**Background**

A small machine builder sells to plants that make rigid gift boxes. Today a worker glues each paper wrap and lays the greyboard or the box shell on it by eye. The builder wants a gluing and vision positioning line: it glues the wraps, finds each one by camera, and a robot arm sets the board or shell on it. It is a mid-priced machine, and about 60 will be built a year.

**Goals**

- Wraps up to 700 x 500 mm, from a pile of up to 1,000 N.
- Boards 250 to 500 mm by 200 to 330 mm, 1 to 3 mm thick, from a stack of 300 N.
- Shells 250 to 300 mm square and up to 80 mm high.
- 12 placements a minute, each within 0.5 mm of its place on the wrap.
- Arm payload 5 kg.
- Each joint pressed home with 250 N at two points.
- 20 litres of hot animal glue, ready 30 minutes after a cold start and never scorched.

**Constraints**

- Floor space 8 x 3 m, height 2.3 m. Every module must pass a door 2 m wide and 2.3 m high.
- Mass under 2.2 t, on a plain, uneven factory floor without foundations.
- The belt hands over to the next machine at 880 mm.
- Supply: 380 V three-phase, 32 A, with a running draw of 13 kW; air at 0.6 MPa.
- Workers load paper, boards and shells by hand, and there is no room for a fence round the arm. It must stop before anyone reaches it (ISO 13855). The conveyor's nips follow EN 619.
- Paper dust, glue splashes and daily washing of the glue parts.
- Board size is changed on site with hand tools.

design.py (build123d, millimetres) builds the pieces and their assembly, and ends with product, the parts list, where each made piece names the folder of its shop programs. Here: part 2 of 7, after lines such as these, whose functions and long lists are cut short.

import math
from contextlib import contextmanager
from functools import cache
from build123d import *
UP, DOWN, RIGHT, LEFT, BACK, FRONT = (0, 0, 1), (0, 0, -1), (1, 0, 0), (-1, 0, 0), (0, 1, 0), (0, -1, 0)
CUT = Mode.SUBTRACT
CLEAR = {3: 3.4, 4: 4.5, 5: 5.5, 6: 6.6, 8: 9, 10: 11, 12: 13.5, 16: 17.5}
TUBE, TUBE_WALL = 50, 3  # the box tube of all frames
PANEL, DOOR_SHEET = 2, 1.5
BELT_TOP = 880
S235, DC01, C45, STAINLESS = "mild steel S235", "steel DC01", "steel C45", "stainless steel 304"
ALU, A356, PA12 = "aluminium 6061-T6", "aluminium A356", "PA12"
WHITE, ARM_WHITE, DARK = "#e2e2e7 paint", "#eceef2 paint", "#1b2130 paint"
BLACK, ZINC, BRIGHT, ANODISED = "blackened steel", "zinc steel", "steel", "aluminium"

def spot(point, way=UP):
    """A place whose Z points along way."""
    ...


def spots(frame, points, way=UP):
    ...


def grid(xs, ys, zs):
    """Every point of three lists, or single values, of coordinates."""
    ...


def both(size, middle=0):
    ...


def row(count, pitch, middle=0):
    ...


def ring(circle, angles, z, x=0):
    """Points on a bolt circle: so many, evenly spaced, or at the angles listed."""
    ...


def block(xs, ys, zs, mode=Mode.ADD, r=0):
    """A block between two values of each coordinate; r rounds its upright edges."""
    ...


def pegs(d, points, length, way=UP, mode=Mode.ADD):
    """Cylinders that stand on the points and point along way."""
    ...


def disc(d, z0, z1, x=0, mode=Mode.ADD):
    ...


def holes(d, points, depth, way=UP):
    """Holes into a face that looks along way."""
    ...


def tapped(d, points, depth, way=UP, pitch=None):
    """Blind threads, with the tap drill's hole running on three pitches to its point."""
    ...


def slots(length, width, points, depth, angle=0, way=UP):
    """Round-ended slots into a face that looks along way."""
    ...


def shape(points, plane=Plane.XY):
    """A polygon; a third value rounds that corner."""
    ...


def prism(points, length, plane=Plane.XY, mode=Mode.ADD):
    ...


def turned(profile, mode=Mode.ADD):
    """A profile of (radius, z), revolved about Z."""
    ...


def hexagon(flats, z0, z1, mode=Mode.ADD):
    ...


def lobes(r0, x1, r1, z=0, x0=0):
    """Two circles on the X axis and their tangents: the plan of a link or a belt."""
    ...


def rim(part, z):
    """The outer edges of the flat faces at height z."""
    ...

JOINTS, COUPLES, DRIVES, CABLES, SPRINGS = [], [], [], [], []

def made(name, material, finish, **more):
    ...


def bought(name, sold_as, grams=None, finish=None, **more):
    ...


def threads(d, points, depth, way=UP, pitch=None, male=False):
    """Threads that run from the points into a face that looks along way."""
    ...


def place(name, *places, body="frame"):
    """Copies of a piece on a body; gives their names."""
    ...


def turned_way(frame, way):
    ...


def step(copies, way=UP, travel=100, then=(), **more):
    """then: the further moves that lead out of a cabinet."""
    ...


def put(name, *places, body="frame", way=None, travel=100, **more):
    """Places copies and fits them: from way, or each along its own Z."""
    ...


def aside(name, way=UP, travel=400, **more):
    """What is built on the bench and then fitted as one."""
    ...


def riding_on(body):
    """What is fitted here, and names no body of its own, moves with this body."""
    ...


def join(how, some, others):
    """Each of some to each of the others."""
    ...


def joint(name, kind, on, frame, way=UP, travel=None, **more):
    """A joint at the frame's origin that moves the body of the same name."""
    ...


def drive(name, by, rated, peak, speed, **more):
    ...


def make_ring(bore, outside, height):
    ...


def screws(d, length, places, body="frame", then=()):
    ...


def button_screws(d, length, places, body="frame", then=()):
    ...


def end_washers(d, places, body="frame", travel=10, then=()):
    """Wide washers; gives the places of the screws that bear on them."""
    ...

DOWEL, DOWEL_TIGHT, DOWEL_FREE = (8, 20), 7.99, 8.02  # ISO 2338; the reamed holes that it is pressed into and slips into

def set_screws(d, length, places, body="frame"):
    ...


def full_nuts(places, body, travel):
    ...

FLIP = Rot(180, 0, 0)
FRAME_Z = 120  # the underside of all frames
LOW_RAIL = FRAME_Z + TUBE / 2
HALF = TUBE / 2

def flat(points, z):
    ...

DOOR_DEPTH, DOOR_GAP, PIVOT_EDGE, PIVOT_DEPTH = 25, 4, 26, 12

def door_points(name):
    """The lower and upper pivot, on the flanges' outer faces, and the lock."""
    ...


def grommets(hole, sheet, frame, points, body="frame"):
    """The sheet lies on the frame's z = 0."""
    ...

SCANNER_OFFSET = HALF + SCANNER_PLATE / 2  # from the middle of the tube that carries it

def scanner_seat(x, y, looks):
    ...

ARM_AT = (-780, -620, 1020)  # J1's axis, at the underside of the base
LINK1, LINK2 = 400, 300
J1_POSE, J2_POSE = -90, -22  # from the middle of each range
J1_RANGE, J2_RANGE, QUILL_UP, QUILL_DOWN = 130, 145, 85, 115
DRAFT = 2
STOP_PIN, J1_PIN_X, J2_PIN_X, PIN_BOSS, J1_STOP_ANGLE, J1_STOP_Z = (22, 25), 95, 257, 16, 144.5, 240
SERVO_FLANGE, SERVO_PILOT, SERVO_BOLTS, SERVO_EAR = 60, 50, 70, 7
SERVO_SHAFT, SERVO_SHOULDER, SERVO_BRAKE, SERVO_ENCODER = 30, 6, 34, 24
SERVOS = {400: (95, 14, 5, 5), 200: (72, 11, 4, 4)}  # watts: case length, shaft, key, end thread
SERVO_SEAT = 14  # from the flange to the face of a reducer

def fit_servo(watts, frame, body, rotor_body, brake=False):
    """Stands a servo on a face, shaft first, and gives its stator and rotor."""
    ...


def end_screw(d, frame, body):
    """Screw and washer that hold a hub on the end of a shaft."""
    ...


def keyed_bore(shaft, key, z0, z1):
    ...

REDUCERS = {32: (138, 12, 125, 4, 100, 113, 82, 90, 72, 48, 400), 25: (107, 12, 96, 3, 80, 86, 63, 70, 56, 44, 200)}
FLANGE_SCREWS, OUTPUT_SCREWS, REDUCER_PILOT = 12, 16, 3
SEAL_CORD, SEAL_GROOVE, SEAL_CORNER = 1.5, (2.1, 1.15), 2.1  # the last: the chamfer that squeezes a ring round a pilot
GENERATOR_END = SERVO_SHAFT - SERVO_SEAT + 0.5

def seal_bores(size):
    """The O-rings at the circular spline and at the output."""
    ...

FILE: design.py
@cache
def make_wave_generator(size):
    flex, watts = REDUCERS[size][6], REDUCERS[size][10]
    start, r = SERVO_SHOULDER - SERVO_SEAT, flex / 2 - 1.1
    with BuildPart() as generator:
        turned([(0, start), (13, start), (13, 4), (r - 9, 4), (r - 9, 1), (r, 1), (r, 13), (r - 9, 13), (r - 9, 9), (13, 9), (13, GENERATOR_END), (0, GENERATOR_END)])
        keyed_bore(*SERVOS[watts][1:3], start, GENERATOR_END)
    return generator.part


@cache
def make_o_ring(bore):
    with BuildPart() as seal:
        Torus((bore + SEAL_CORD) / 2, SEAL_CORD / 2)
    return seal.part


def reducer_name(size):
    return f"strain wave reducer size {size}, 50:1, with crossed roller bearing"


def fit_generator(size, frame, body):
    generator = put(bought(f"Wave generator {size}", reducer_name(size), 9 * size - 40, BRIGHT), frame, body=body, travel=40)
    end_screw(SERVOS[REDUCERS[size][10]][3], frame * Pos(0, 0, GENERATOR_END), body)
    return generator


def fit_reducer(size, frame, body, output_body, pose):
    _, thick, circle, screw, _, _, _, _, output_circle, length, _ = REDUCERS[size]
    tapped_flange = {} if size == 32 else {"threads": threads(screw, ring(circle, FLANGE_SCREWS, thick), thick)}
    fixed = place(bought(f"Circular spline {size}", reducer_name(size), 1750 if size == 32 else 850, BRIGHT, **tapped_flange), frame, body=body)
    output = place(bought(f"Flexspline {size}", reducer_name(size), 1000 if size == 32 else 480, BRIGHT,
                          threads=threads(screw, ring(output_circle, OUTPUT_SCREWS, length), 12)), frame * Rot(0, 0, pose), body=output_body)
    step(fixed + output, UP, 80)
    return output


def fit_seal(bore, frame, body, way=UP):
    return put(bought(f"O-ring {bore}", f"ORING {bore}x{SEAL_CORD}"), frame, body=body, way=way, travel=80)


# ---------------------------------------------------------------- Base
BASE_R, BASE_HEIGHT, BASE_WALL, BASE_LEDGE = 86, 252, 7, 196
BASE_FOOT, BASE_FOOT_THICK, BASE_BOLTS = 180, 14, 150
BASE_TAIL, BASE_TAIL_WIDTH, BASE_TAIL_HEIGHT, BASE_ROOM = -180, 116, 184, 176
BASE_BORE, BASE_THROAT = 140, 104
BASE_DOWELS = ((50, 78), (-50, -78))  # base and pedestal stand on two dowels each, so the cameras' calibration outlasts a refit
DOWEL_SLOT = 10  # the base's second dowel stands in a slot that points at the first, so any arm fits any pedestal
BASE_WINDOW = (both(38), (34, 158))
CONDUIT_X, CONDUIT_D, GLAND_THREAD = -146, 21, 25
PLATE_SCREWS = grid(BASE_TAIL, both(45), (30, 162))
PLATE_MIDDLE, PLATE_THICK, SOCKET_Z, SOCKET_BOLTS, SOCKET_PLUG = 96, 3, 58, 39.7 / 2, 48  # the socket is an MS3102, shell 28
J1_SEAT, BASE_DRAFT = BASE_LEDGE + SERVO_SEAT, 1.1
J1_STOPS = [Rot(0, 0, angle) * Pos(BASE_R - J1_STOP_Z * math.tan(math.radians(BASE_DRAFT)), 0, J1_STOP_Z) * Rot(0, 90 - BASE_DRAFT, 0) for angle in both(J1_STOP_ANGLE)]


def base_skin(stock=0):
    """The base's outside; stock lies on its rim."""
    with BuildPart() as skin:
        turned([(0, 0), (BASE_R, 0), (BASE_R - (BASE_HEIGHT + stock) * math.tan(math.radians(BASE_DRAFT)), BASE_HEIGHT + stock), (0, BASE_HEIGHT + stock)])
        tail = shape([(0, BASE_TAIL_WIDTH / 2), (BASE_TAIL - 6, BASE_TAIL_WIDTH / 2, 8), (BASE_TAIL - 6, -BASE_TAIL_WIDTH / 2, 8), (0, -BASE_TAIL_WIDTH / 2)])
        extrude(tail, BASE_TAIL_HEIGHT, dir=UP, taper=BASE_DRAFT)
        fillet([e for e in skin.edges() if e.length > 120 and abs(e.tangent_at(0.5).Z) > 0.9 and -75 < e.center().X < -50], 12)
        with BuildSketch():
            RectangleRounded(BASE_FOOT, BASE_FOOT, 16)
        extrude(amount=BASE_FOOT_THICK, taper=DRAFT)
        fillet([e for e in rim(skin, BASE_FOOT_THICK) if e.length > 190], 2.5)
    return skin.part


def base_room():
    """What the core leaves hollow under the ledge."""
    with BuildPart() as room:
        with BuildSketch() as plan:
            Circle(BASE_R - BASE_WALL - 1)
            with Locations(((BASE_TAIL + BASE_WALL + 2) / 2, 0)):
                RectangleRounded(-BASE_TAIL - BASE_WALL - 2, BASE_TAIL_WIDTH - 2 * BASE_WALL - 6, 8)
            fillet([v for v in plan.vertices() if -75 < v.X < -40], 15)
        extrude(amount=BASE_ROOM, taper=1)
        fillet(rim(room, BASE_ROOM), 4)
    return room.part


def dowel_slot():
    x, y = BASE_DOWELS[1]
    with BuildSketch() as outline, Locations((x, y)):
        SlotOverall(DOWEL_SLOT, DOWEL_FREE, rotation=math.degrees(math.atan2(y, x)))
    return outline.sketch


@cache
def make_arm_base():
    with BuildPart() as base:
        add(base_skin())
        block((BASE_TAIL - 10, BASE_TAIL), both(BASE_R), (0, BASE_HEIGHT), CUT)
        add(base_room(), mode=CUT)
        disc(BASE_THROAT, BASE_ROOM - 1, BASE_LEDGE, mode=CUT)
        turned([(0, BASE_LEDGE), (BASE_BORE / 2, BASE_LEDGE), (BASE_BORE / 2, BASE_HEIGHT - 1), (BASE_BORE / 2 + 1, BASE_HEIGHT), (0, BASE_HEIGHT)], CUT)
        tapped(4, ring(REDUCERS[32][2], FLANGE_SCREWS, BASE_LEDGE), 11)
        holes(CLEAR[10], grid(both(BASE_BOLTS / 2), both(BASE_BOLTS / 2), BASE_FOOT_THICK), BASE_FOOT_THICK)
        holes(DOWEL_FREE, flat(BASE_DOWELS[:1], BASE_FOOT_THICK), BASE_FOOT_THICK)
        extrude(dowel_slot(), BASE_FOOT_THICK, mode=CUT)
        for stop in J1_STOPS:
            holes(10, [stop.position], 14, turned_way(stop, UP))
        holes(GLAND_THREAD, [(CONDUIT_X, 0, BASE_TAIL_HEIGHT)], 12)
        (y0, y1), (z0, z1) = BASE_WINDOW
        prism([(y0, z0, 8), (y1, z0, 8), (y1, z1, 8), (y0, z1, 8)], 14, Plane.YZ.offset(BASE_TAIL), CUT)
        holes(4, PLATE_SCREWS, 14, LEFT)
    return base.part


@cache
def make_motor_flange():
    _, _, circle, screw, pilot, *_ = REDUCERS[32]
    r = BASE_BORE / 2 - 0.03
    with BuildPart() as flange:
        turned([(SERVO_PILOT / 2 + SEAL_CORNER, 0), (r - 0.8, 0), (r, 0.8), (r, SERVO_SEAT - 0.5), (r - 0.5, SERVO_SEAT), (pilot / 2 + 0.5, SERVO_SEAT), (pilot / 2, SERVO_SEAT - 0.5),
                (pilot / 2, SERVO_SEAT - REDUCER_PILOT), (SERVO_PILOT / 2, SERVO_SEAT - REDUCER_PILOT), (SERVO_PILOT / 2, SEAL_CORNER)])
        holes(CLEAR[screw], ring(circle, FLANGE_SCREWS, SERVO_SEAT), SERVO_SEAT)
        holes(5, ring(SERVO_BOLTS, 4, SERVO_SEAT), SERVO_SEAT)
    return flange.part


BOARD_SIZE, BOARD_HOLES, BOARD_Z, STANDOFF = (70, 68), grid(both(30), both(29), 0), 120, 10
PLUG_X, PLUG_Y = (-21, -9, 3, 15), -22  # one plug for each encoder
HOLDER_Y, HOLDER_PINS, HOLDER_HOLES = 10, 52, ((-23.25, 6), (23.25, -6))  # of the AA holder for the encoders' cell of 3.6 V


@cache
def make_connector_plate():
    with BuildPart() as plate:
        block(both(52), both(74), (0, PLATE_THICK), r=5)
        holes(CLEAR[4], [(y, z - PLATE_MIDDLE, PLATE_THICK) for _, y, z in PLATE_SCREWS], PLATE_THICK)
        holes(42, [(0, SOCKET_Z - PLATE_MIDDLE, PLATE_THICK)], PLATE_THICK)
        holes(3, grid(both(SOCKET_BOLTS), both(SOCKET_BOLTS, SOCKET_Z - PLATE_MIDDLE), PLATE_THICK), PLATE_THICK)
        holes(CLEAR[3], [(x, y + BOARD_Z - PLATE_MIDDLE, PLATE_THICK) for x, y, _ in BOARD_HOLES], PLATE_THICK)
    return plate.part


@cache
def make_arm_socket():
    with BuildPart() as socket:
        block(both(25.4), both(25.4), (0, 3), r=5)
        disc(41, -14, 22)
        disc(47, 22, SOCKET_PLUG)  # the mated plug
        holes(CLEAR[3], grid(both(SOCKET_BOLTS), both(SOCKET_BOLTS), 3), 3)
    return socket.part


@cache
def make_battery_board():
    with BuildPart() as board:
        block(both(BOARD_SIZE[0] / 2), both(BOARD_SIZE[1] / 2), (0, 1.6))
        holes(3.2, BOARD_HOLES, 1.6, DOWN)
        holes(2.65, [(x, HOLDER_Y + y, 0) for x, y in HOLDER_HOLES], 1.6, DOWN)
    return board.part


@cache
def make_board_spacer():
    with BuildPart() as spacer:
        hexagon(5.5, 0, STANDOFF + 4)
        disc(3, 0, STANDOFF + 4, mode=CUT)
    return spacer.part


@cache
def make_gland(bore):
    with BuildPart() as gland:
        disc(GLAND_THREAD, -10, 0)
        hexagon(30, 0, 6)
        turned([(0, 6), (15, 6), (15, 22), (13, 28), (0, 28)])
        disc(bore, -10, 28, mode=CUT)
    return gland.part


@cache
def make_gland_nut():
    with BuildPart() as nut:
        hexagon(30, 0, 4)
        disc(GLAND_THREAD, 0, 4, mode=CUT)
    return nut.part


# ---------------------------------------------------------------- First link: z = 0 on J1's output flange
LINK1_R, LINK1_Z, LINK1_WALL, LINK1_EDGE, LINK1_BOSS = (78, 64), (-1, 71), 6, 10, 2
LINK1_PARTING = sum(LINK1_Z) / 2
J1_FLOOR, J2_SEAT, J2_ROOF = 12, 70, 58
STOP_PIN_SEAT = 5
STOP_PINS = [spot((J1_PIN_X, 0, LINK1_Z[0]), DOWN), spot((J2_PIN_X, 0, LINK1_Z[1]))]
CAPS = {"J1": (128, 96, 112, 66), "J2": (104, 74, 90, 62)}  # outside, the opening that it closes, screw circle, height


def link1_skin(stock=0):
    with BuildPart() as skin:
        extrude(lobes(LINK1_R[0], LINK1, LINK1_R[1], LINK1_PARTING), LINK1_Z[1] - LINK1_PARTING, both=True, taper=DRAFT)
        fillet(rim(skin, LINK1_Z[0]) + rim(skin, LINK1_Z[1]), LINK1_EDGE)
        for x, below, above in ((0, 110, CAPS["J1"][0]), (LINK1, CAPS["J2"][0], 90)):
            for d, z, way in ((below, LINK1_Z[0], DOWN), (above, LINK1_Z[1], UP)):
                with Locations(spot((x, 0, z), way)):
                    Cone(d / 2, d / 2 - 0.05 * (LINK1_BOSS + stock), LINK1_BOSS + stock, align=(Align.CENTER, Align.CENTER, Align.MIN))
    return skin.part


def link1_room(stock=0):
    with BuildPart() as room:
        extrude(lobes(LINK1_R[0] - LINK1_WALL, LINK1, LINK1_R[1] - LINK1_WALL, LINK1_PARTING), LINK1_Z[1] - LINK1_PARTING - LINK1_WALL, both=True, taper=DRAFT)
        fillet(rim(room, LINK1_Z[0] + LINK1_WALL) + rim(room, LINK1_Z[1] - LINK1_WALL), LINK1_EDGE - LINK1_WALL + 1)
        for x, r, z0, z1 in ((0, CAPS["J1"][1] / 2 - 4, LINK1_Z[0], J1_FLOOR), (LINK1, CAPS["J2"][1] / 2 - 3, LINK1_Z[1], J2_ROOF)):
            with Locations(spot((x, 0, z0), UP if z1 > z0 else DOWN)):
                Cone(r + abs(z1 - z0) * 0.6, r - 0.6 * stock, abs(z1 - z0) + stock, align=(Align.CENTER, Align.CENTER, Align.MIN), mode=CUT)
        with Locations(*STOP_PINS):
            Cone(10, 18, PIN_BOSS, align=(Align.CENTER, Align.CENTER, Align.MAX), mode=CUT)
    return room.part


@cache
def make_stop_pin():
    with BuildPart() as pin:
        add(make_ring(8.4, *STOP_PIN))
        holes(14, [(0, 0, STOP_PIN[1])], STOP_PIN_SEAT)
    return pin.part


@cache
def make_first_link():
    bottom, top = LINK1_Z[0] - LINK1_BOSS, LINK1_Z[1] + LINK1_BOSS
    with BuildPart() as link:
        add(link1_skin())
        add(link1_room(), mode=CUT)
        for size, cap, x, seat, pad, near, far, way in ((32, "J1", 0, 0, J1_FLOOR, bottom, top, UP), (25, "J2", LINK1, J2_SEAT, J2_ROOF, top, bottom, DOWN)):
            screw, output, circle = REDUCERS[size][3], *REDUCERS[size][7:9]
            disc(output, near, seat, x, CUT)
            holes(CLEAR[screw], ring(circle, OUTPUT_SCREWS, pad, x), 12, way)
            holes(CAPS[cap][1], [(x, 0, far)], 12, way)
            holes(4, ring(CAPS[cap][2], 4, far, x), 12, way)
        for pin in STOP_PINS:
            holes(8, [pin.position], PIN_BOSS, turned_way(pin, UP))
    return link.part


@cache
def make_joint_cap(name):
    """A dome over the screws of a joint, with four wells for its own screws."""
    outside, _, circle, height = CAPS[name]
    r, wall = outside / 2 - 0.5, 2.5
    with BuildPart() as cap:
        turned([(0, 0), (r, 0), (r - 5, height, 18), (0, height)])
        with BuildPart(mode=CUT):
            turned([(0, 0), (r - wall, 0), (r - wall - 5, height - wall, 18 - wall), (0, height - wall)])
            with BuildSketch() as bosses, PolarLocations(circle / 2 + 7.5, 4, start_angle=45):
                SlotOverall(30, 15)
            extrude(bosses.sketch, height, mode=CUT)
        with BuildSketch(Plane.XY.offset(4)) as wells, PolarLocations(circle / 2 + 7.5, 4, start_angle=45):
            SlotOverall(25, 10)
        extrude(wells.sketch, height, mode=CUT)
        holes(CLEAR[4], ring(circle, 4, 4), 4)
    return cap.part


def make_shoulder_cap():
    return make_joint_cap("J1")


def make_elbow_cap():
    return make_joint_cap("J2")


# ---------------------------------------------------------------- Second link: z = 0 on J2's reducer
LINK2_R, LINK2_RIM, DECK, CEILING = (68, 60), -37, SERVO_SEAT, 4
J4_MOTOR_X, MIDDLE_X, J3_MOTOR_X = 95, 160.5, 228
TRAY, TRAY_NOSE, ELBOW_POCKET, ELBOW_SEAT = ((70, 262), 50), 42, 120, (110, 3)
NUT_RING, NUT_FLANGE, NUT_BOLTS, NUT_BODY, NUT_PULLEY_BOLTS = 56, 72, 64, 43, 31  # rotary ball screw spline 20 x 20
NOSE_D, NOSE_BOLTS, NOSE_ANGLES, NOSE_END, NOSE_FLANGE = 112, 98, (35, 105, -105, -35), -80, 8
NOSE_SEAT = LINK2_RIM + 2  # this recess is bored with the screw nut's seat, and holds the two nuts in line
MIDDLE_SPIGOT, MIDDLE_BOLTS, MIDDLE_Z, MIDDLE_FLANGE = 34, 48, (6, 44), DECK + 4
BEARING_SPACER = (10.1, 14, MIDDLE_Z[1] - MIDDLE_Z[0] - 16)  # between the inner rings, so that the end screw doesn't load the balls
# The belts are fitted slack and then tensioned: the middle shaft slides 1.5 each way in its slots, and the two servos 3 on their plates
MIDDLE_SET, MOTOR_SET, MOTOR_PLATE, MOTOR_PLATE_SCREWS = 1.5, 3, (62, 96, 6), grid(both(19), both(41), 0)
MOTOR_Z, MIDDLE_ROOM = DECK + MOTOR_PLATE[2], MIDDLE_SPIGOT + 2 * MIDDLE_SET + 1
# Posts on the casting carry the conduit's gland and the quill's buffer, so that the cover carries nothing and slides up over the conduit
ARM_POST_D, ARM_POST_TOP, POST_PLATE, CONDUIT_POSTS, BUFFER_POSTS = 12, 188, 8, grid(54, both(44), 0), grid(270, both(34), 0)
COVER_RIM, COVER_R, COVER_WALL, COVER_PLAY = 2, (68, 60), 3, 0.4  # the cover's skirt stands on a step of the link
COVER_DRAFT, COVER_LEAN = 1, math.degrees(math.asin((COVER_R[0] - COVER_R[1]) / LINK2))
COVER_SLOPE = math.tan(math.radians(COVER_DRAFT))
COVER_SCREWS = [Rot(0, 0, -side * COVER_LEAN) * Pos(x, side * COVER_R[0], COVER_RIM) * Rot(side * (COVER_DRAFT - 90), 0, 0) * Pos(0, -side * 6, 0)
                for x in (40, 270) for side in (-1, 1)]
TRAY_SCREWS = grid(90, both(57.5), LINK2_RIM) + grid(225, both(56), LINK2_RIM)


def link2_skin(stock=0):
    """The second link's outside; stock lies on its deck and rim."""
    low, lean = LINK2_RIM - stock, stock * math.tan(math.radians(DRAFT))
    with BuildPart() as skin:
        extrude(lobes(LINK2_R[0] + lean, LINK2, LINK2_R[1] + lean, low), DECK + stock - low, taper=DRAFT)
    return skin.part


def link2_rooms(below=0):
    """The belts' tray and the pocket round the reducer; both are open downward."""
    low, lean = LINK2_RIM - below, below * math.tan(math.radians(DRAFT))
    with BuildPart() as tray:
        with BuildSketch(Plane.XY.offset(low)):
            with Locations((sum(TRAY[0]) / 2, 0)):
                RectangleRounded(TRAY[0][1] - TRAY[0][0] + 2 * lean, 2 * (TRAY[1] + lean), 10 + lean)
            with Locations((LINK2 - 20, 0)):
                SlotCenterToCenter(40, 2 * (TRAY_NOSE + lean))
        extrude(amount=CEILING - low, taper=DRAFT)
        fillet(rim(tray, CEILING), 3)
    with BuildPart() as pocket:
        with BuildSketch(Plane.XY.offset(low)):
            Circle(ELBOW_POCKET / 2 + lean)
        extrude(amount=-ELBOW_SEAT[1] - low, taper=DRAFT)
        fillet(rim(pocket, -ELBOW_SEAT[1]), 3)
    return [tray.part, pocket.part]


def cover_step():
    r0, r1 = (r - COVER_WALL - COVER_PLAY for r in COVER_R)
    return lobes(r0, LINK2, r1, COVER_RIM)


@cache
def make_second_link():
    _, _, circle, screw, pilot, *_ = REDUCERS[25]
    with BuildPart() as link:
        add(link2_skin())
        add(link2_rooms(), mode=CUT)
        disc(ELBOW_SEAT[0], -ELBOW_SEAT[1], 0, mode=CUT)
        disc(pilot, 0, REDUCER_PILOT, mode=CUT)
        holes(CLEAR[screw], ring(circle, FLANGE_SCREWS, DECK), DECK)
        for x in (0, J4_MOTOR_X, J3_MOTOR_X):
            disc(SERVO_PILOT, 0, DECK, x, CUT)
            holes(5, [(x + u, v, DECK) for u, v, _ in MOTOR_PLATE_SCREWS] if x else ring(SERVO_BOLTS, 4, DECK), DECK)
        tapped(6, flat(CONDUIT_POSTS, DECK), 12)
        holes(6, flat(BUFFER_POSTS, DECK), DECK)
        disc(MIDDLE_ROOM, 0, DECK, MIDDLE_X, CUT)
        holes(4, ring(MIDDLE_BOLTS, 4, DECK, MIDDLE_X), DECK)
        disc(NUT_RING, 0, DECK, LINK2, CUT)
        holes(4, ring(NUT_BOLTS, 4, DECK, LINK2), DECK)
        with BuildPart(mode=CUT):
            block((-LINK2_R[0], LINK2 + LINK2_R[1]), both(LINK2_R[0]), (COVER_RIM, DECK))
            extrude(cover_step(), DECK - COVER_RIM, mode=CUT)
        for screw in COVER_SCREWS:
            tapped(4, [(screw * Pos(0, 0, -COVER_WALL)).position], 11, turned_way(screw, UP))
        disc(NOSE_D, LINK2_RIM, NOSE_SEAT, LINK2, CUT)
        tapped(5, ring(NOSE_BOLTS, NOSE_ANGLES, NOSE_SEAT, LINK2), 12, DOWN)
        tapped(4, TRAY_SCREWS, 9, DOWN)
    return link.part


@cache
def make_nose_housing():
    bore, r, depth = NUT_RING / 2, NOSE_D / 2 - 0.02, NOSE_SEAT - NOSE_END
    with BuildPart() as nose:
        turned([(bore + 0.5, 0), (r - 0.5, 0), (r, -0.5), (r, 1 - NOSE_FLANGE), (r - 1, -NOSE_FLANGE), (43, -NOSE_FLANGE), (38.5, -depth + 1), (37.5, -depth),
                (bore + 0.5, -depth), (bore, -depth + 0.5), (bore, -0.5)])
        holes(CLEAR[5], ring(NOSE_BOLTS, NOSE_ANGLES, 0), NOSE_FLANGE)
        tapped(4, ring(NUT_BOLTS, 4, -depth), 9, DOWN)
    return nose.part


@cache
def make_motor_plate():
    length, width, thick = MOTOR_PLATE
    with BuildPart() as plate:
        block(both(length / 2), both(width / 2), (0, thick), r=5)
        disc(SERVO_PILOT + 0.3, 0, thick, mode=CUT)
        holes(5, ring(SERVO_BOLTS, 4, thick), thick)
        slots(CLEAR[5] + 2 * MOTOR_SET, CLEAR[5], flat(MOTOR_PLATE_SCREWS, thick), thick)
    return plate.part


@cache
def make_arm_post():
    with BuildPart() as post:
        disc(ARM_POST_D, DECK, ARM_POST_TOP)
        tapped(6, [(0, 0, DECK)], 14, DOWN)
        tapped(6, [(0, 0, ARM_POST_TOP)], 14)
    return post.part


@cache
def make_conduit_plate():
    with BuildPart() as plate:
        prism([(44, -52, 6), (62, -52, 6), (88, -14, 8), (88, 14, 8), (62, 52, 6), (44, 52, 6)], POST_PLATE)
        holes(CLEAR[6], flat(CONDUIT_POSTS, POST_PLATE), POST_PLATE)
        disc(GLAND_THREAD, 0, POST_PLATE, COVER_GLAND[0], CUT)
    return plate.part


@cache
def make_buffer_plate():
    with BuildPart() as plate:
        prism([(260, -43, 6), (284, -43, 6), (318, -14, 8), (318, 14, 8), (284, 43, 6), (260, 43, 6)], POST_PLATE)
        holes(CLEAR[6], flat(BUFFER_POSTS, POST_PLATE), POST_PLATE)
        disc(BUFFER[0], 0, POST_PLATE, LINK2, CUT)
    return plate.part


@cache
def make_tray_cover():
    with BuildPart() as cover:
        prism([(65, -64, 5), (280, -60, 3), (280, 60, 3), (65, 64, 5)], DOOR_SHEET)
        disc(NOSE_D + 1, 0, DOOR_SHEET, LINK2, CUT)
        holes(CLEAR[4], [(x, y, DOOR_SHEET) for x, y, _ in TRAY_SCREWS], DOOR_SHEET)
    return cover.part


@cache
def make_middle_housing():
    (low, high), r, seat = MIDDLE_Z, MIDDLE_SPIGOT / 2 - 0.02, 25.99 / 2
    with BuildPart() as housing:  # seats of 26 M7 for two 6000 bearings with C3 play
        turned([(13.5, low), (r - 0.5, low), (r, low + 0.5), (r, DECK), (30, DECK), (30, MIDDLE_FLANGE - 0.5), (29.5, MIDDLE_FLANGE), (17, MIDDLE_FLANGE), (17, high - 0.5), (16.5, high), (13.5, high),
                (seat, high - 0.5), (seat, high - 8), (11, high - 8), (11, low + 8), (seat, low + 8), (seat, low + 0.5)])
        slots(CLEAR[4] + 2 * MIDDLE_SET, CLEAR[4], ring(MIDDLE_BOLTS, 4, MIDDLE_FLANGE), MIDDLE_FLANGE - DECK)
    return housing.part


UPPER_BELT, LOWER_BELT, BELT_WIDTH, LOWER_WIDTH = -8.5, -30, 9, 15  # the lower edges of the belts, and their widths
MIDDLE_END, MIDDLE_FLAT, MIDDLE_FLAT_END = -32.5, 4, 2


@cache
def make_middle_shaft():
    top, end, seat = MIDDLE_Z[1], MIDDLE_END + 0.5, 10.01 / 2  # 10 m5
    with BuildPart() as shaft:
        turned([(0, end), (4.5, end), (seat, end + 0.5), (seat, top), (7, top), (7, top + 3.5), (6.5, top + 4), (0, top + 4)])
        block((MIDDLE_FLAT, 6), both(6), (end, MIDDLE_FLAT_END), CUT)
        tapped(4, [(0, 0, end)], 12, DOWN)
    return shaft.part


@cache
def make_bearing_ring(inner):
    return make_ring(10, 15.1, 8) if inner else make_ring(15.2, 26, 8)


def pulley_r(teeth):
    """Over the teeth of a pulley for GT3 belts of 3 mm pitch."""
    return round(teeth * 3 / math.pi - 0.76, 2) / 2


def pulley_teeth(teeth, z0, z1):
    disc(2 * pulley_r(teeth), z0, z1)
    with Locations((0, 0, (z0 + z1) / 2)), PolarLocations(pulley_r(teeth) - 0.3, teeth):
        Cylinder(0.9, z1 - z0, mode=CUT)


@cache
def make_motor_pulley(teeth):
    low, top = MOTOR_Z - SERVO_SHAFT - 0.5, MOTOR_Z - SERVO_SHOULDER
    with BuildPart() as pulley:
        pulley_teeth(teeth, UPPER_BELT - 1, UPPER_BELT + BELT_WIDTH + 1)
        for z in (UPPER_BELT - 2, UPPER_BELT + BELT_WIDTH + 1):
            disc(2 * pulley_r(teeth) + 4, z, z + 1)
        disc(19, low, top)
        keyed_bore(*SERVOS[200][1:3], low, top)
    return pulley.part


def flatted_bore(z0, z1):
    with BuildSketch(Plane.XY.offset(z0)) as bore:
        Circle(5.01)
        split(bisect_by=Plane.YZ.offset(MIDDLE_FLAT + 0.02), keep=Keep.BOTTOM)
    extrude(bore.sketch, z1 - z0, mode=CUT)


@cache
def make_middle_wheel():
    with BuildPart() as pulley:
        pulley_teeth(66, UPPER_BELT - 1, UPPER_BELT + BELT_WIDTH + 1)
        disc(14.5, LOWER_BELT + LOWER_WIDTH + 2, MIDDLE_Z[0])
        flatted_bore(LOWER_BELT, MIDDLE_Z[0])
        disc(10.02, 0, MIDDLE_Z[0], mode=CUT)
    return pulley.part


@cache
def make_middle_pinion():
    top = LOWER_BELT + LOWER_WIDTH + 2
    with BuildPart() as pulley:
        pulley_teeth(20, LOWER_BELT - 1, top - 1)
        disc(22.5, MIDDLE_END, LOWER_BELT - 1)
        disc(22.5, top - 1, top)
        flatted_bore(MIDDLE_END, top)
    return pulley.part


@cache
def make_nut_pulley(teeth, width=BELT_WIDTH):
    """Bolted to the end of a rotary nut at z = 0."""
    top = width + 4
    with BuildPart() as pulley:
        pulley_teeth(teeth, 1.5, top)
        disc(NUT_BODY - 2, 0, 1.5)
        disc(22, 0, top, mode=CUT)
        holes(CLEAR[3], ring(NUT_PULLEY_BOLTS, 4, top), top)
        holes(6, ring(NUT_PULLEY_BOLTS, 4, top), top - 9)
    return pulley.part


@cache
def make_toothed_belt(teeth0, teeth1, span, width=BELT_WIDTH):
    with BuildPart() as belt:
        extrude(lobes(pulley_r(teeth0) + 1.3, span, pulley_r(teeth1) + 1.3), width)
        extrude(lobes(pulley_r(teeth0) + 0.01, span, pulley_r(teeth1) + 0.01), width, mode=CUT)
    return belt.part


SCREW_NUT_REACH, SPLINE_NUT_REACH = DECK - 2.5, LOWER_BELT - 2 - NOSE_END  # from each flange to its pulley


@cache
def make_nut_ring(reach):
    """The outer ring of a rotary nut's angular contact bearing: flange on z = 0, pulley side below."""
    r = NUT_RING / 2 - 0.02
    with BuildPart() as outer:
        turned([(NUT_BODY / 2 + 0.05, -reach + 5), (r - 0.5, -reach + 5), (r, -reach + 5.5), (r, 0), (NUT_FLANGE / 2, 0), (NUT_FLANGE / 2, 6), (r, 6), (r, max(7, 36 - reach)),
                (NUT_BODY / 2 + 0.05, max(7, 36 - reach)), (NUT_BODY / 2 + 0.05, 3), (NUT_BODY / 2 + 3.05, 0), (NUT_BODY / 2 + 0.05, -3)])
        holes(CLEAR[4], ring(NUT_BOLTS, 4, 6), 6)
    return outer.part


@cache
def make_rotary_nut(reach):
    r, end = NUT_BODY / 2, max(12, 46 - reach)
    with BuildPart() as nut:
        turned([(QUILL_D / 2 + 0.02, -reach), (r, -reach), (r, -3), (r + 3, 0), (r, 3), (r, end - 2), (r - 2, end), (QUILL_D / 2 + 0.02, end)])
        holes(3, ring(NUT_PULLEY_BOLTS, 4, -reach), 13, DOWN)
    return nut.part


# ---------------------------------------------------------------- Quill and gripper: z as on the second link
QUILL_D, QUILL_LEAD, QUILL_Z, QUILL_FLAT = 20, 20, (-316, 372), 9
COLLAR, COLLAR_HEIGHT, LOWER_COLLAR = 42, 14, -216
COLLARS, DIMPLE = (QUILL_Z[1] - COLLAR_HEIGHT, LOWER_COLLAR), 1.5  # each collar's screw sits in a dimple of the quill
BUFFER = (22, 30, 22)  # bore, outside and height
HUB_HEIGHT, HUB_BOLTS, GRIPPER_THICK = 34, 48, 6
CUPS, CUP_REACH, CUP_D = grid(both(95), both(60), 0), 71, 36


@cache
def make_quill():
    with BuildPart() as quill:
        disc(QUILL_D - 0.02, *QUILL_Z)
        disc(11, *QUILL_Z, mode=CUT)
        block((QUILL_FLAT, QUILL_D), both(QUILL_D), (QUILL_Z[0] + 6, QUILL_Z[0] + 26), CUT)
        holes(6.1, grid(QUILL_D / 2, 0, [z + COLLAR_HEIGHT / 2 for z in COLLARS]), DIMPLE, RIGHT)
    return quill.part


@cache
def make_stop_collar():
    r, bore = COLLAR / 2, QUILL_D / 2
    with BuildPart() as collar:
        turned([(bore + 0.5, 0), (r - 1, 0), (r, 1), (r, COLLAR_HEIGHT - 1), (r - 1, COLLAR_HEIGHT), (bore + 0.5, COLLAR_HEIGHT), (bore, COLLAR_HEIGHT - 0.5), (bore, 0.5)])
        holes(6, [(r, 0, COLLAR_HEIGHT / 2)], r, RIGHT)
    return collar.part


@cache
def make_gripper_hub():
    bore = QUILL_D / 2
    with BuildPart() as hub:
        turned([(6, 0), (29.5, 0), (30, 0.5), (30, 7.5), (29.5, 8), (18, 8), (18, HUB_HEIGHT - 1), (17, HUB_HEIGHT), (bore + 0.5, HUB_HEIGHT), (bore, HUB_HEIGHT - 0.5), (bore, 6), (6, 6)])
        holes(6, [(18, 0, 22)], 18, RIGHT)
        holes(CLEAR[5], ring(HUB_BOLTS, 4, 8), 8)
    return hub.part


MANIFOLD_X, MANIFOLD_SIZE = -58, (20, 60, 14)


@cache
def make_gripper_plate():
    with BuildPart() as plate:
        block(both(110), both(36), (0, GRIPPER_THICK), r=8)
        for x in both(CUPS[-1][0]):
            block(both(15, x), both(100), (0, GRIPPER_THICK), r=8)
        slots(66, 10.5, grid(both(CUPS[-1][0]), both(57), GRIPPER_THICK), GRIPPER_THICK, 90)
        holes(12, [(0, 0, GRIPPER_THICK)], GRIPPER_THICK)
        holes(5, ring(HUB_BOLTS, 4, GRIPPER_THICK), GRIPPER_THICK)
        holes(4, grid(MANIFOLD_X, both(24), GRIPPER_THICK), GRIPPER_THICK)
    return plate.part

@cache
def make_cup_manifold():
    with BuildPart() as manifold:
        block(both(MANIFOLD_SIZE[0] / 2), both(MANIFOLD_SIZE[1] / 2), (0, MANIFOLD_SIZE[2]), r=2)
        pegs(10, grid(0, both(9), MANIFOLD_SIZE[2]), 10)
        holes(CLEAR[4], grid(0, both(24), MANIFOLD_SIZE[2]), MANIFOLD_SIZE[2])
    return manifold.part


@cache
def make_suction_cup():
    """A bellows cup on a sprung stem; z = 0 is the shoulder under its thread."""
    lip = -CUP_REACH
    with BuildPart() as cup:
        turned([(2, 22), (5, 22), (5, 0), (8, 0), (8, -6), (4, -6), (4, lip + 26), (8, lip + 26), (8, lip + 17), (15, lip + 12), (9, lip + 7), (CUP_D / 2, lip), (CUP_D / 2 - 2, lip), (2, lip + 6)])
    return cup.part


def fit_cups(frame, points, thick, body):
    cups = put(bought("Suction cup", "bellows suction cup 36 on a sprung M10 stem", 45, "dark grey rubber", material="steel", threads=threads(10, [(0, 0, 22)], 22, male=True)),
               *spots(frame, points), body=body, way=DOWN, travel=30)
    full_nuts(spots(frame * Pos(0, 0, thick), points), body, 20)
    return cups


# ---------------------------------------------------------------- Cover of the second link
# z, the middle and radius of the plan's rear and front ends, and how far the inner section lies lower, in walls
COVER_SKIRT = [(COVER_RIM + h, 0, COVER_R[0] - h * COVER_SLOPE, LINK2, COVER_R[1] - h * COVER_SLOPE, 0) for h in (0, 10, 22, 38, 58, 78, 98)]
COVER_ROWS = [(125, 0.3, 65.7, 299.5, 57.7, 0), (150, 1, 64.8, 298, 56.9, 0.05), (175, 3, 63.5, 295, 55.8, 0.15), (200, 6, 61, 289, 53.5, 0.25),
              (222, 11, 57, 280, 49.5, 0.4), (240, 18, 50, 268, 42.5, 0.6), (252, 28, 39, 253, 32, 0.85), (258, 40, 27, 238, 21, 1)]
COVER_STEP, COVER_GLAND, CONDUIT_WAY = (250, 208), (66, 0, 258), 23
COVER_BLEND = 5  # round the step's edge; one wall less inside
TUBE_OUTLETS = ((12, (324, 0, 205), UP), (12, (354.7, 0, 115), RIGHT), (12, (40, -63.1, 50), FRONT))  # holes, on the inner face


def cover_body(wall):
    with BuildPart() as body:
        inward = lambda sink: wall * math.sqrt(1 - sink ** 2)
        loft([lobes(r0 - inward(sink), x1, r1 - inward(sink), z - wall * sink, x0) for z, x0, r0, x1, r1, sink in COVER_SKIRT + COVER_ROWS])
        x, z = COVER_STEP[0] - wall, COVER_STEP[1] - wall
        prism([(x - 14, z + 60), (x, z, 14 + wall), (x + 130, z), (x + 130, z + 60)], 200, Plane.XZ.offset(-100), CUT)
        step_edges = [e for f in body.faces() if f.geom_type != GeomType.BSPLINE and f.center().X > x - 14 for e in f.edges()]
        fillet([e for e in step_edges if step_edges.count(e) == 1], COVER_BLEND - wall)
    return body.part


def cover_room():
    """The hollow, and the roof's openings for the conduit and the quill's buffer."""
    with BuildPart() as room:
        add(cover_body(COVER_WALL))
        disc(CONDUIT_WAY, COVER_GLAND[2] - 2 * COVER_WALL, COVER_GLAND[2], COVER_GLAND[0])
        disc(BUFFER[1] + 1, COVER_STEP[1] - 2 * COVER_WALL, COVER_STEP[1], LINK2)
    return room.part


@cache
def make_arm_cover():
    with BuildPart() as cover:
        add(cover_body(0))
        add(cover_room(), mode=CUT)
        for screw in COVER_SCREWS:
            holes(CLEAR[4], [(screw * Pos(0, 0, 1)).position], 2 * COVER_WALL, turned_way(screw, UP))
        for hole, point, way in TUBE_OUTLETS:
            holes(hole, [Vector(point) + Vector(way) * 2 * COVER_WALL], 3 * COVER_WALL, way)
    return cover.part


# ---------------------------------------------------------------- The arm is built from the base outward
BASE = Pos(ARM_AT) * Rot(0, 0, 90)
J1_REDUCER = BASE * Pos(0, 0, J1_SEAT)
FIRST = J1_REDUCER * Pos(0, 0, REDUCERS[32][9]) * Rot(0, 0, J1_POSE)
SECOND = FIRST * Pos(LINK1, 0, J2_SEAT + REDUCERS[25][9]) * Rot(0, 0, J2_POSE)
J2_REDUCER = SECOND * FLIP
QUILL = SECOND * Pos(LINK2, 0, 0) * Rot(0, 0, -J2_POSE)
GRIPPER = QUILL * Pos(0, 0, QUILL_Z[0] - 6 - GRIPPER_THICK)
PLATE = BASE * spot((BASE_TAIL, 0, PLATE_MIDDLE), LEFT) * Rot(0, 0, 180)
SPLINE_UNIT = "rotary ball screw spline 20 x 20, 690 long"


def fit_base():
    put(made("Arm base", A356, ARM_WHITE), BASE)
    with aside("J1 drive", UP, 200):
        put(made("Motor flange", ALU, ANODISED), BASE * Pos(0, 0, BASE_LEDGE))
        seat = BASE * Pos(0, 0, BASE_LEDGE) * Rot(0, 0, -90) * FLIP
        fit_seal(SERVO_PILOT, BASE * Pos(0, 0, BASE_LEDGE + 0.55), "frame", DOWN)
        motor = fit_servo(400, seat, "frame", "J1 rotor")
        screws(5, 16, spots(seat, ring(SERVO_BOLTS, 4, SERVO_EAR)))  # their holes run into the grease, and the thread lock seals them
        generator = fit_generator(32, J1_REDUCER * Rot(0, 0, -90), "J1 rotor")
    fit_seal(seal_bores(32)[0], J1_REDUCER * Pos(0, 0, SEAL_GROOVE[1] / 2), "frame")
    output = fit_reducer(32, J1_REDUCER, "frame", "J1", J1_POSE)
    screws(4, 35, spots(J1_REDUCER, ring(REDUCERS[32][2], FLANGE_SCREWS, REDUCERS[32][1])))
    screws(10, 16, [BASE * stop for stop in J1_STOPS])  # their heads are J1's stops
    with aside("connector plate", turned_way(PLATE, UP), 80):
        put(made("Connector plate", S235, ZINC), PLATE)
        put(bought("Arm socket", "keyed circular connector MS3102 28-21, 37 poles, with its plug", 220, "dark grey paint"), PLATE * Pos(0, SOCKET_Z - PLATE_MIDDLE, PLATE_THICK), travel=30)
        screws(3, 8, spots(PLATE, grid(both(SOCKET_BOLTS), both(SOCKET_BOLTS, SOCKET_Z - PLATE_MIDDLE), PLATE_THICK + 3)))
        posts = [(x, y + BOARD_Z - PLATE_MIDDLE, 0) for x, y, _ in BOARD_HOLES]
        put(bought("Board spacer", "hexagon spacer M3 x 14", 2, "brass", threads=threads(3, [(0, 0, STANDOFF + 4)], STANDOFF + 4)), *spots(PLATE, posts, DOWN), travel=20)
        screws(3, 8, spots(PLATE * Pos(0, 0, PLATE_THICK), posts))
        board = PLATE * Pos(0, BOARD_Z - PLATE_MIDDLE, -STANDOFF - 4) * Rot(0, 180, 0)
        put(made("Battery board", "FR4", "green"), board, travel=20)
        screws(3, 8, spots(board * Pos(0, 0, 1.6), BOARD_HOLES))
    button_screws(4, 12, spots(BASE * Pos(-PLATE_THICK, 0, 0), PLATE_SCREWS, LEFT))
    put(gland(CONDUIT_D), BASE * Pos(CONDUIT_X, 0, BASE_TAIL_HEIGHT), travel=20)
    joint("J1", "hinge", "frame", FIRST, travel=(-J1_RANGE - J1_POSE, J1_RANGE - J1_POSE))
    joint("J1 rotor", "hinge", "frame", J1_REDUCER)
    COUPLES.append({"follows": "J1 rotor", "drive": "J1", "ratio": -50, "between": generator + output, "unit": True})
    drive("J1", motor, 50, 150, 350)  # 1.27 N m x 50, of which the reducer passes 80%


def gland(bore):
    name, sold_as = ("Conduit gland", "fitting M25 x 1.5 for conduit NW17") if bore == CONDUIT_D else (f"Cable gland {bore}", f"cable gland M25 x 1.5, gripping {bore}")
    return bought(name, sold_as, 18, "black plastic", threads=threads(GLAND_THREAD, [(0, 0, 0)], 10, pitch=1.5, male=True))


def fit_gland(bore, frame, wall, body, travel):
    put(gland(bore), frame, body=body, travel=20)
    put(bought("Gland nut", "lock nut M25 x 1.5", 4, "black plastic", threads=threads(GLAND_THREAD, [(0, 0, 4)], 4, pitch=1.5)), frame * Pos(0, 0, -wall) * FLIP, body=body, travel=travel)


def fit_cap(name, piece, frame):
    put(made(piece, PA12, ARM_WHITE), frame, body="J1", travel=20)
    button_screws(4, 12, spots(frame, ring(CAPS[name][2], 4, 4)), "J1")


def fit_first_link():
    fit_seal(seal_bores(32)[1], FIRST * Pos(0, 0, -SEAL_GROOVE[1] / 2), "J1")
    with aside("first link", UP, 100):
        put(made("First link", A356, ARM_WHITE), FIRST, body="J1")
        put(bought("Stop pin", "stop buffer 22 x 25, a steel bush for M8 in a urethane jacket", 35, "black rubber", material="steel"), *[FIRST * pin for pin in STOP_PINS], body="J1", travel=20)
        screws(8, 35, [FIRST * pin * Pos(0, 0, STOP_PIN[1] - STOP_PIN_SEAT) for pin in STOP_PINS], "J1")
    screws(4, 20, spots(FIRST, ring(REDUCERS[32][8], OUTPUT_SCREWS, J1_FLOOR)), "J1")
    fit_cap("J1", "Shoulder cap", FIRST * Pos(0, 0, LINK1_Z[1] + LINK1_BOSS))
    fit_seal(seal_bores(25)[1], FIRST * Pos(LINK1, 0, J2_SEAT + SEAL_GROOVE[1] / 2), "J1")


def fit_second_link():
    output = fit_reducer(25, J2_REDUCER, "J2", "J1", J2_POSE)
    screws(3, 20, spots(FIRST, ring(REDUCERS[25][8], OUTPUT_SCREWS, J2_ROOF, LINK1), DOWN), "J1")
    fit_cap("J2", "Elbow cap", FIRST * Pos(LINK1, 0, LINK1_Z[0] - LINK1_BOSS) * FLIP)
    fit_seal(seal_bores(25)[0], SECOND * Pos(0, 0, -SEAL_GROOVE[1] / 2), "J2")
    with aside("second link", UP, 120):
        put(made("Second link", A356, ARM_WHITE), SECOND, body="J2")
        motors = {"J2": fit_servo(200, SECOND * Pos(0, 0, DECK), "J2", "J2 rotor")}
        screws(5, 16, spots(SECOND, ring(SERVO_BOLTS, 4, DECK + SERVO_EAR)), "J2")
        for name, x in (("J4", J4_MOTOR_X), ("J3", J3_MOTOR_X)):
            seat = SECOND * Pos(x, 0, MOTOR_Z)
            put(made("Motor plate", S235, ZINC), SECOND * Pos(x, 0, DECK), body="J2")
            with riding_on("J2"):
                screws(5, 16, end_washers(5, spots(seat, MOTOR_PLATE_SCREWS)))
            motors[name] = fit_servo(200, seat, "J2", f"{name} rotor", brake=name == "J3")
            screws(5, 12, spots(seat, ring(SERVO_BOLTS, 4, SERVO_EAR)), "J2")
        generator = fit_generator(25, J2_REDUCER, "J2 rotor")
        fit_quill_drives(motors)
    screws(3, 20, spots(SECOND, ring(REDUCERS[25][2], FLANGE_SCREWS, DECK)), "J2")
    joint("J2", "hinge", "J1", SECOND, travel=(-J2_RANGE - J2_POSE, J2_RANGE - J2_POSE))
    joint("J2 rotor", "hinge", "J2", SECOND)
    COUPLES.append({"follows": "J2 rotor", "drive": "J2", "ratio": 50, "between": generator + output, "unit": True})
    drive("J2", motors["J2"], 25, 70, 600)  # 0.64 N m x 50, of which the reducer passes 80%


def fit_rotary_nut(name, reach, teeth, frame, body):
    """A nut in its ring, with the pulley that turns it."""
    outer = place(bought(f"{name} ring", SPLINE_UNIT, 260, BRIGHT), frame, body="J2")
    nut = place(bought(name, SPLINE_UNIT, 330, BRIGHT, threads=threads(3, ring(NUT_PULLEY_BOLTS, 4, -reach), 13, DOWN)), frame, body=body)
    step(outer + nut, turned_way(frame, UP), 60)
    button_screws(4, 12, spots(frame, ring(NUT_BOLTS, 4, 6)), "J2")
    end = frame * Pos(0, 0, -reach) * FLIP
    pulley = put(bought(f"Nut pulley {teeth}", f"timing pulley 3MGT {teeth} teeth, bored 22", teeth * teeth // 50, ANODISED), end, body=body, travel=30)
    screws(3, 20, spots(end, ring(NUT_PULLEY_BOLTS, 4, 9)), body)
    return nut, pulley


def fit_belt(x0, z, length, width=BELT_WIDTH):
    return put(bought(f"Toothed belt {length}", f"timing belt GT3 {length}-3MGT-{width}", length * width // 360, "black rubber", material="rubber"), SECOND * Pos(x0, 0, z), body="J2", in_place="wound")[0]


def fit_quill_drives(motors):
    pulleys = {}
    for name, x, teeth in (("J4", J4_MOTOR_X, 22), ("J3", J3_MOTOR_X, 48)):
        pulleys[name] = put(bought(f"Motor pulley {teeth}", f"timing pulley 3MGT {teeth} teeth, bore 11 with keyway", teeth, ANODISED), SECOND * Pos(x, 0, 0), body=f"{name} rotor", way=DOWN, travel=50)
        end_screw(4, SECOND * spot((x, 0, MOTOR_Z - SERVO_SHAFT - 0.5), DOWN), f"{name} rotor")
        joint(f"{name} rotor", "hinge", "J2", SECOND * Pos(x, 0, 0))
    _, screw_pulley = screw_nut = fit_rotary_nut("Screw nut", SCREW_NUT_REACH, 48, SECOND * Pos(LINK2, 0, DECK), "screw nut")
    middle = SECOND * Pos(MIDDLE_X, 0, 0)
    with aside("middle shaft", UP, 90):
        housing = put(made("Middle housing", ALU, ANODISED), middle, body="J2")
        for z, way in ((MIDDLE_Z[0], DOWN), (MIDDLE_Z[1] - 8, UP)):
            if way == UP:
                put(made("Bearing spacer", C45, BRIGHT), middle * Pos(0, 0, MIDDLE_Z[0] + 8), body="middle shaft", travel=40)
            outer = place(bought("Bearing outer ring", "BEARING 6000"), middle * Pos(0, 0, z), body="J2")
            step(outer + place(bought("Bearing inner ring", "BEARING 6000"), middle * Pos(0, 0, z), body="middle shaft"), way, 20)
            join("press", outer, housing)
        join("press", put(made("Middle shaft", C45, BRIGHT), middle, body="middle shaft"), ["Bearing inner ring-1", "Bearing inner ring-2"])
    button_screws(4, 12, spots(middle, ring(MIDDLE_BOLTS, 4, MIDDLE_FLANGE)), "J2")
    wheel = put(bought("Middle wheel", "timing pulley 3MGT 66 teeth, bore 10 with flat", 90, ANODISED), middle, body="middle shaft", way=DOWN, travel=50)
    pinion = put(bought("Middle pinion", "timing pulley 3MGT 20 teeth, bore 10 with flat", 8, ANODISED), middle, body="middle shaft", way=DOWN, travel=30)
    end_screw(4, middle * spot((0, 0, MIDDLE_END), DOWN), "middle shaft")
    j3_belt = fit_belt(J3_MOTOR_X, UPPER_BELT, 288)
    first_belt = fit_belt(J4_MOTOR_X, UPPER_BELT, 270)
    second_belt = fit_belt(MIDDLE_X, LOWER_BELT, 435, LOWER_WIDTH)  # it hangs slack until the nose's pulley has come up into it
    with aside("nose", DOWN, 60):
        put(made("Nose housing", ALU, ARM_WHITE), SECOND * Pos(LINK2, 0, NOSE_SEAT), body="J2")
        _, spline_pulley = fit_rotary_nut("Spline nut", SPLINE_NUT_REACH, 80, SECOND * Pos(LINK2, 0, NOSE_END) * FLIP, "J4")
    screws(5, 16, spots(SECOND, ring(NOSE_BOLTS, NOSE_ANGLES, NOSE_SEAT - NOSE_FLANGE, LINK2), DOWN), "J2")
    quill = put(bought("Quill", SPLINE_UNIT, 1150, "chrome"), QUILL, body="J3", travel=480)
    joint("J4", "hinge", "J2", QUILL, travel=(-360, 360))  # with the gripper's hoses on, the program uses half a turn each way
    joint("J3", "slide", "J4", QUILL, travel=(-QUILL_DOWN, QUILL_UP))  # all of it over the belt; over the tables the program stops it sooner
    joint("screw nut", "hinge", "J2", QUILL)
    joint("middle shaft", "hinge", "J2", middle)
    # The screw nut also turns with J4, to keep the quill's height; only J3's share is listed
    COUPLES.extend([{"follows": "screw nut", "drive": "J3", "ratio": -360 / QUILL_LEAD, "between": screw_nut[0] + quill, "unit": True},
                    {"follows": "J3 rotor", "drive": "screw nut", "between": pulleys["J3"] + screw_pulley, "belt": j3_belt},
                    {"follows": "middle shaft", "drive": "J4", "between": pinion + spline_pulley, "belt": second_belt},
                    {"follows": "J4 rotor", "drive": "middle shaft", "between": pulleys["J4"] + wheel, "belt": first_belt}])
    drive("J3", motors["J3"], 150, 450, 1100, brake=True, **{"with": "J4"})
    drive("J4", motors["J4"], 6, 10, 1500)  # the controller holds the peak to 260 N in the second belt, which bears 300


def fit_buffer(at, onto, body, travel):
    buffer = put(bought("Quill buffer", "urethane buffer {1} x {0} x {2}, 90 Shore A".format(*BUFFER), 9, "black rubber", material="TPU"), at, body=body, travel=travel)
    join("glue", buffer, onto)
    return buffer


def fit_cover_and_gripper():
    posts, under, top = CONDUIT_POSTS + BUFFER_POSTS, SECOND * Pos(0, 0, ARM_POST_TOP), SECOND * Pos(0, 0, ARM_POST_TOP + POST_PLATE)
    set_screws(6, 20, spots(SECOND * Pos(0, 0, DECK + 11), posts), "J2")
    put(made("Arm post", ALU, ANODISED), *spots(SECOND, posts), body="J2", travel=20)
    put(made("Conduit plate", ALU, ANODISED), under, body="J2", travel=20)
    plate = put(made("Buffer plate", ALU, ANODISED), under, body="J2", travel=200)
    button_screws(6, 16, spots(top, posts), "J2")
    put(gland(CONDUIT_D), top * Pos(COVER_GLAND[0], 0, 0), body="J2", travel=20)
    fit_buffer(top * Pos(LINK2, 0, BUFFER[2]), fit_buffer(top * Pos(LINK2, 0, 0), plate, "J2", 200), "J2", 200)
    with aside("arm cover", UP, 380):
        put(made("Arm cover", "ABS", "#eceef2 plastic"), SECOND, body="J2")
        for hole, point, way in TUBE_OUTLETS:
            grommets(hole, COVER_WALL, SECOND * spot(point, way), [(0, 0, 0)], "J2")
    button_screws(4, 12, [SECOND * screw for screw in COVER_SCREWS], "J2")
    put(made("Tray cover", DC01, ARM_WHITE), SECOND * Pos(0, 0, LINK2_RIM - DOOR_SHEET), body="J2", way=DOWN, travel=60)
    button_screws(4, 8, spots(SECOND * Pos(0, 0, -DOOR_SHEET), TRAY_SCREWS, DOWN), "J2")
    put(made("Stop collar", ALU, ANODISED), QUILL * Pos(0, 0, COLLARS[0]), body="J3", travel=140)
    with aside("lower collar", DOWN, 140):
        fit_buffer(QUILL * Pos(0, 0, COLLARS[1] + COLLAR_HEIGHT), put("Stop collar", QUILL * Pos(0, 0, COLLARS[1]), body="J3"), "J3", 20)
    set_screws(6, 10, spots(QUILL, grid(QUILL_D / 2 - DIMPLE + 10, 0, [z + COLLAR_HEIGHT / 2 for z in COLLARS]), RIGHT), "J3")
    with aside("gripper", DOWN, 40):
        put(made("Gripper plate", ALU, ANODISED), GRIPPER, body="J3")
        put(made("Gripper hub", ALU, ANODISED), GRIPPER * Pos(0, 0, GRIPPER_THICK), body="J3", travel=20)
        screws(5, 16, spots(GRIPPER, ring(HUB_BOLTS, 4, GRIPPER_THICK + 8)), "J3")
        put(bought("Cup manifold", "vacuum manifold, 2 inlets and 4 push-in outlets, with vacuum switch 24 V", 50, ANODISED), GRIPPER * Pos(MANIFOLD_X, 0, GRIPPER_THICK), body="J3", travel=20)
        screws(4, 20, spots(GRIPPER, grid(MANIFOLD_X, both(24), GRIPPER_THICK + MANIFOLD_SIZE[2])), "J3")
        fit_cups(GRIPPER, CUPS, GRIPPER_THICK, "J3")
    set_screws(6, 10, [QUILL * spot((QUILL_FLAT + 10, 0, QUILL_Z[0] + 16), RIGHT)], "J3")


def fit_arm():
    with aside("arm", UP, 60):
        fit_base()
        fit_first_link()
        fit_second_link()
        fit_cover_and_gripper()


# ================================================================ Suction conveyor

SECTION, SECTION_X = 2890, {"Infeed": -610, "Outfeed": 2280}  # two frames, by their middles
POSTS = [-1420, -375, 670, 1420]
FRAME_Y, FRAME_TOP = 450, 850
RAIL_Y, TOP_RAIL = FRAME_Y - HALF, FRAME_TOP - HALF
POST_LENGTH, TIE_LENGTH = FRAME_TOP - FRAME_Z - 2 * TUBE, 2 * (FRAME_Y - TUBE)
SIDES = {"near": -1, "far": 1}
BELT_WIDE, BELT_THICK, DRUM_D, DRUM_WALL, DRUM_LENGTH = 670, 2, 120, 4, 704
DRUM_CROWN = 0.4  # each outer quarter of a drum tapers by so much, which centres the belt
DRUM_HUB = (45, 76)  # it carries the belt's pull from the disc out to the bearing, so that no weld on the shaft is bent
DRUM_Z, HEAD_X, TAIL_X = BELT_TOP - BELT_THICK - DRUM_D / 2, 3745, -2330
RETURN_D, RETURN_Z, RETURN_REACH, ROLLER_CHEEK = 60, 560, 85, 5
DECK_LENGTH, DECK_X, DECK_Y, DECK_FOOT = 1980, row(3, 1984, 746), 395, 424  # the last deck ends under 4 from the head drum and closes its nip, as EN 619 asks
DECK_SCREWS = grid(row(3, 770), both(412), FRAME_TOP + PANEL)
SUCTION_ROWS, TRAY_SIZE, FAN_BOLTS = row(6, 100), (1880, 620, 86), grid(both(80), both(80), 0)
TIE_FEET, TIE_BOLTS, GLUER_LINKS = both(330), both(130), both(250)
LINK_BOLTS = [-1750, -1050, -450, 450]  # where the two tables are bolted on
BELT_DOORS = [(name, SECTION_X["Outfeed"] + (POSTS[bay] + POSTS[bay + 1]) / 2 + shift) for name, bay, shift in
              (("Left belt door", 0, -247.75), ("Right belt door", 0, 247.75), ("Left belt door", 1, -247.75), ("Right belt door", 1, 247.75), ("End belt door", 2, 0))]
BELT_DOOR_Z = (LOW_RAIL + TOP_RAIL) / 2
COVER_SPAN, COVER_BOLTS = {"Infeed": (-1280, 1440), "Outfeed": (-1440, 1390)}, row(3, 1200)
COVER_WAYS = ((-710, 420), (1000, 220))  # for cables and hoses
CHEEK, HEAD_SCREWS = 12, grid((3590, 3645), 0, both(12, TOP_RAIL))
TAIL_SCREWS = grid((-2030, -1985), 0, TOP_RAIL) + grid(SECTION_X["Infeed"] + POSTS[0], 0, (640, 760))
GEARBOX_SCREWS = grid(SECTION_X["Outfeed"] + POSTS[3], 0, (640, 680))
PRESS_ROD, PRESS_ROD_X, PRESS_ROD_Y, PRESS_ROD_Z = 16, (1030, 1990), 437.5, 892
ROD_BRACKET_SCREWS, ROD_PLAY = (14, 32), 0.08
TRAY_RIBS = row(6, 300)  # they carry the deck against the suction and the presses
TAKE_UP = (30, 40)  # how far the tail drum can be set outward, which stretches the belt by 0.5%, and inward
# Bars close the nips where the returning belt runs onto its first roller and the tail drum. They stand square to the belt and end 4 or less from it,
# as EN 619 asks; stretching the belt brings it up to 2.3 nearer to the drum's bar
NIP_BAR, NIP_BAR_SCREWS = (15, 30), both(8)
TAIL_NIP, ROLLER_NIP = Rot(0, 30.1, 0) * Pos(66, 0, -41), Pos(41.5, 0, -12)  # from the axes of drum and roller
REAR_STOPS = [("Stop button", x, 740) for x in (-980, 1020)]  # in the outfeed's back cover, at the presses and at the take-off end
RESTART_BUTTONS = [("White button", 920, 660), ("Green button", 1020, 660)]  # the arm's reset and start, outside the scanners' field
REAR_BUTTONS = REAR_STOPS + RESTART_BUTTONS
REAR_SCANNER = scanner_seat(-480, RAIL_Y - SCANNER_OFFSET, BACK)  # inside the infeed's far sill, between the hood's feet


def rail_seats(section, side, top):
    """The rivet nuts of all that is screwed to a long rail."""
    x0, out, seats = SECTION_X[section], SIDES[side], []
    local = lambda xs: sorted(x - x0 for x in xs if abs(x - x0) < SECTION / 2 - 15)
    if side == "far":
        seats.append((6, grid(COVER_BOLTS, HALF, 0), BACK))
    elif section == "Outfeed":
        pivots = [x - door_points(name)[0][0][0] for name, x in BELT_DOORS]
        seats.append((5, grid(local(pivots), PIVOT_DEPTH - HALF, -HALF if top else HALF), DOWN if top else UP))
    if top:
        on_top = grid(local({x + p[0] for x in DECK_X for p in DECK_SCREWS}), out * (DECK_SCREWS[1][1] - RAIL_Y), HALF)
        if section == "Outfeed":
            on_top += grid(local([x + way * s for x, way in zip(PRESS_ROD_X, (-1, 1)) for s in ROD_BRACKET_SCREWS]), out * (PRESS_ROD_Y - RAIL_Y), HALF)
            seats.append((6, [(x - x0, -out * HALF, z - TOP_RAIL) for x, _, z in HEAD_SCREWS], (0, -out, 0)))
        else:
            seats.append((8, [(x - x0, out * HALF, 0) for x, _, _ in TAIL_SCREWS[:2]], (0, out, 0)))
        seats.append((6, on_top, UP))
    return seats
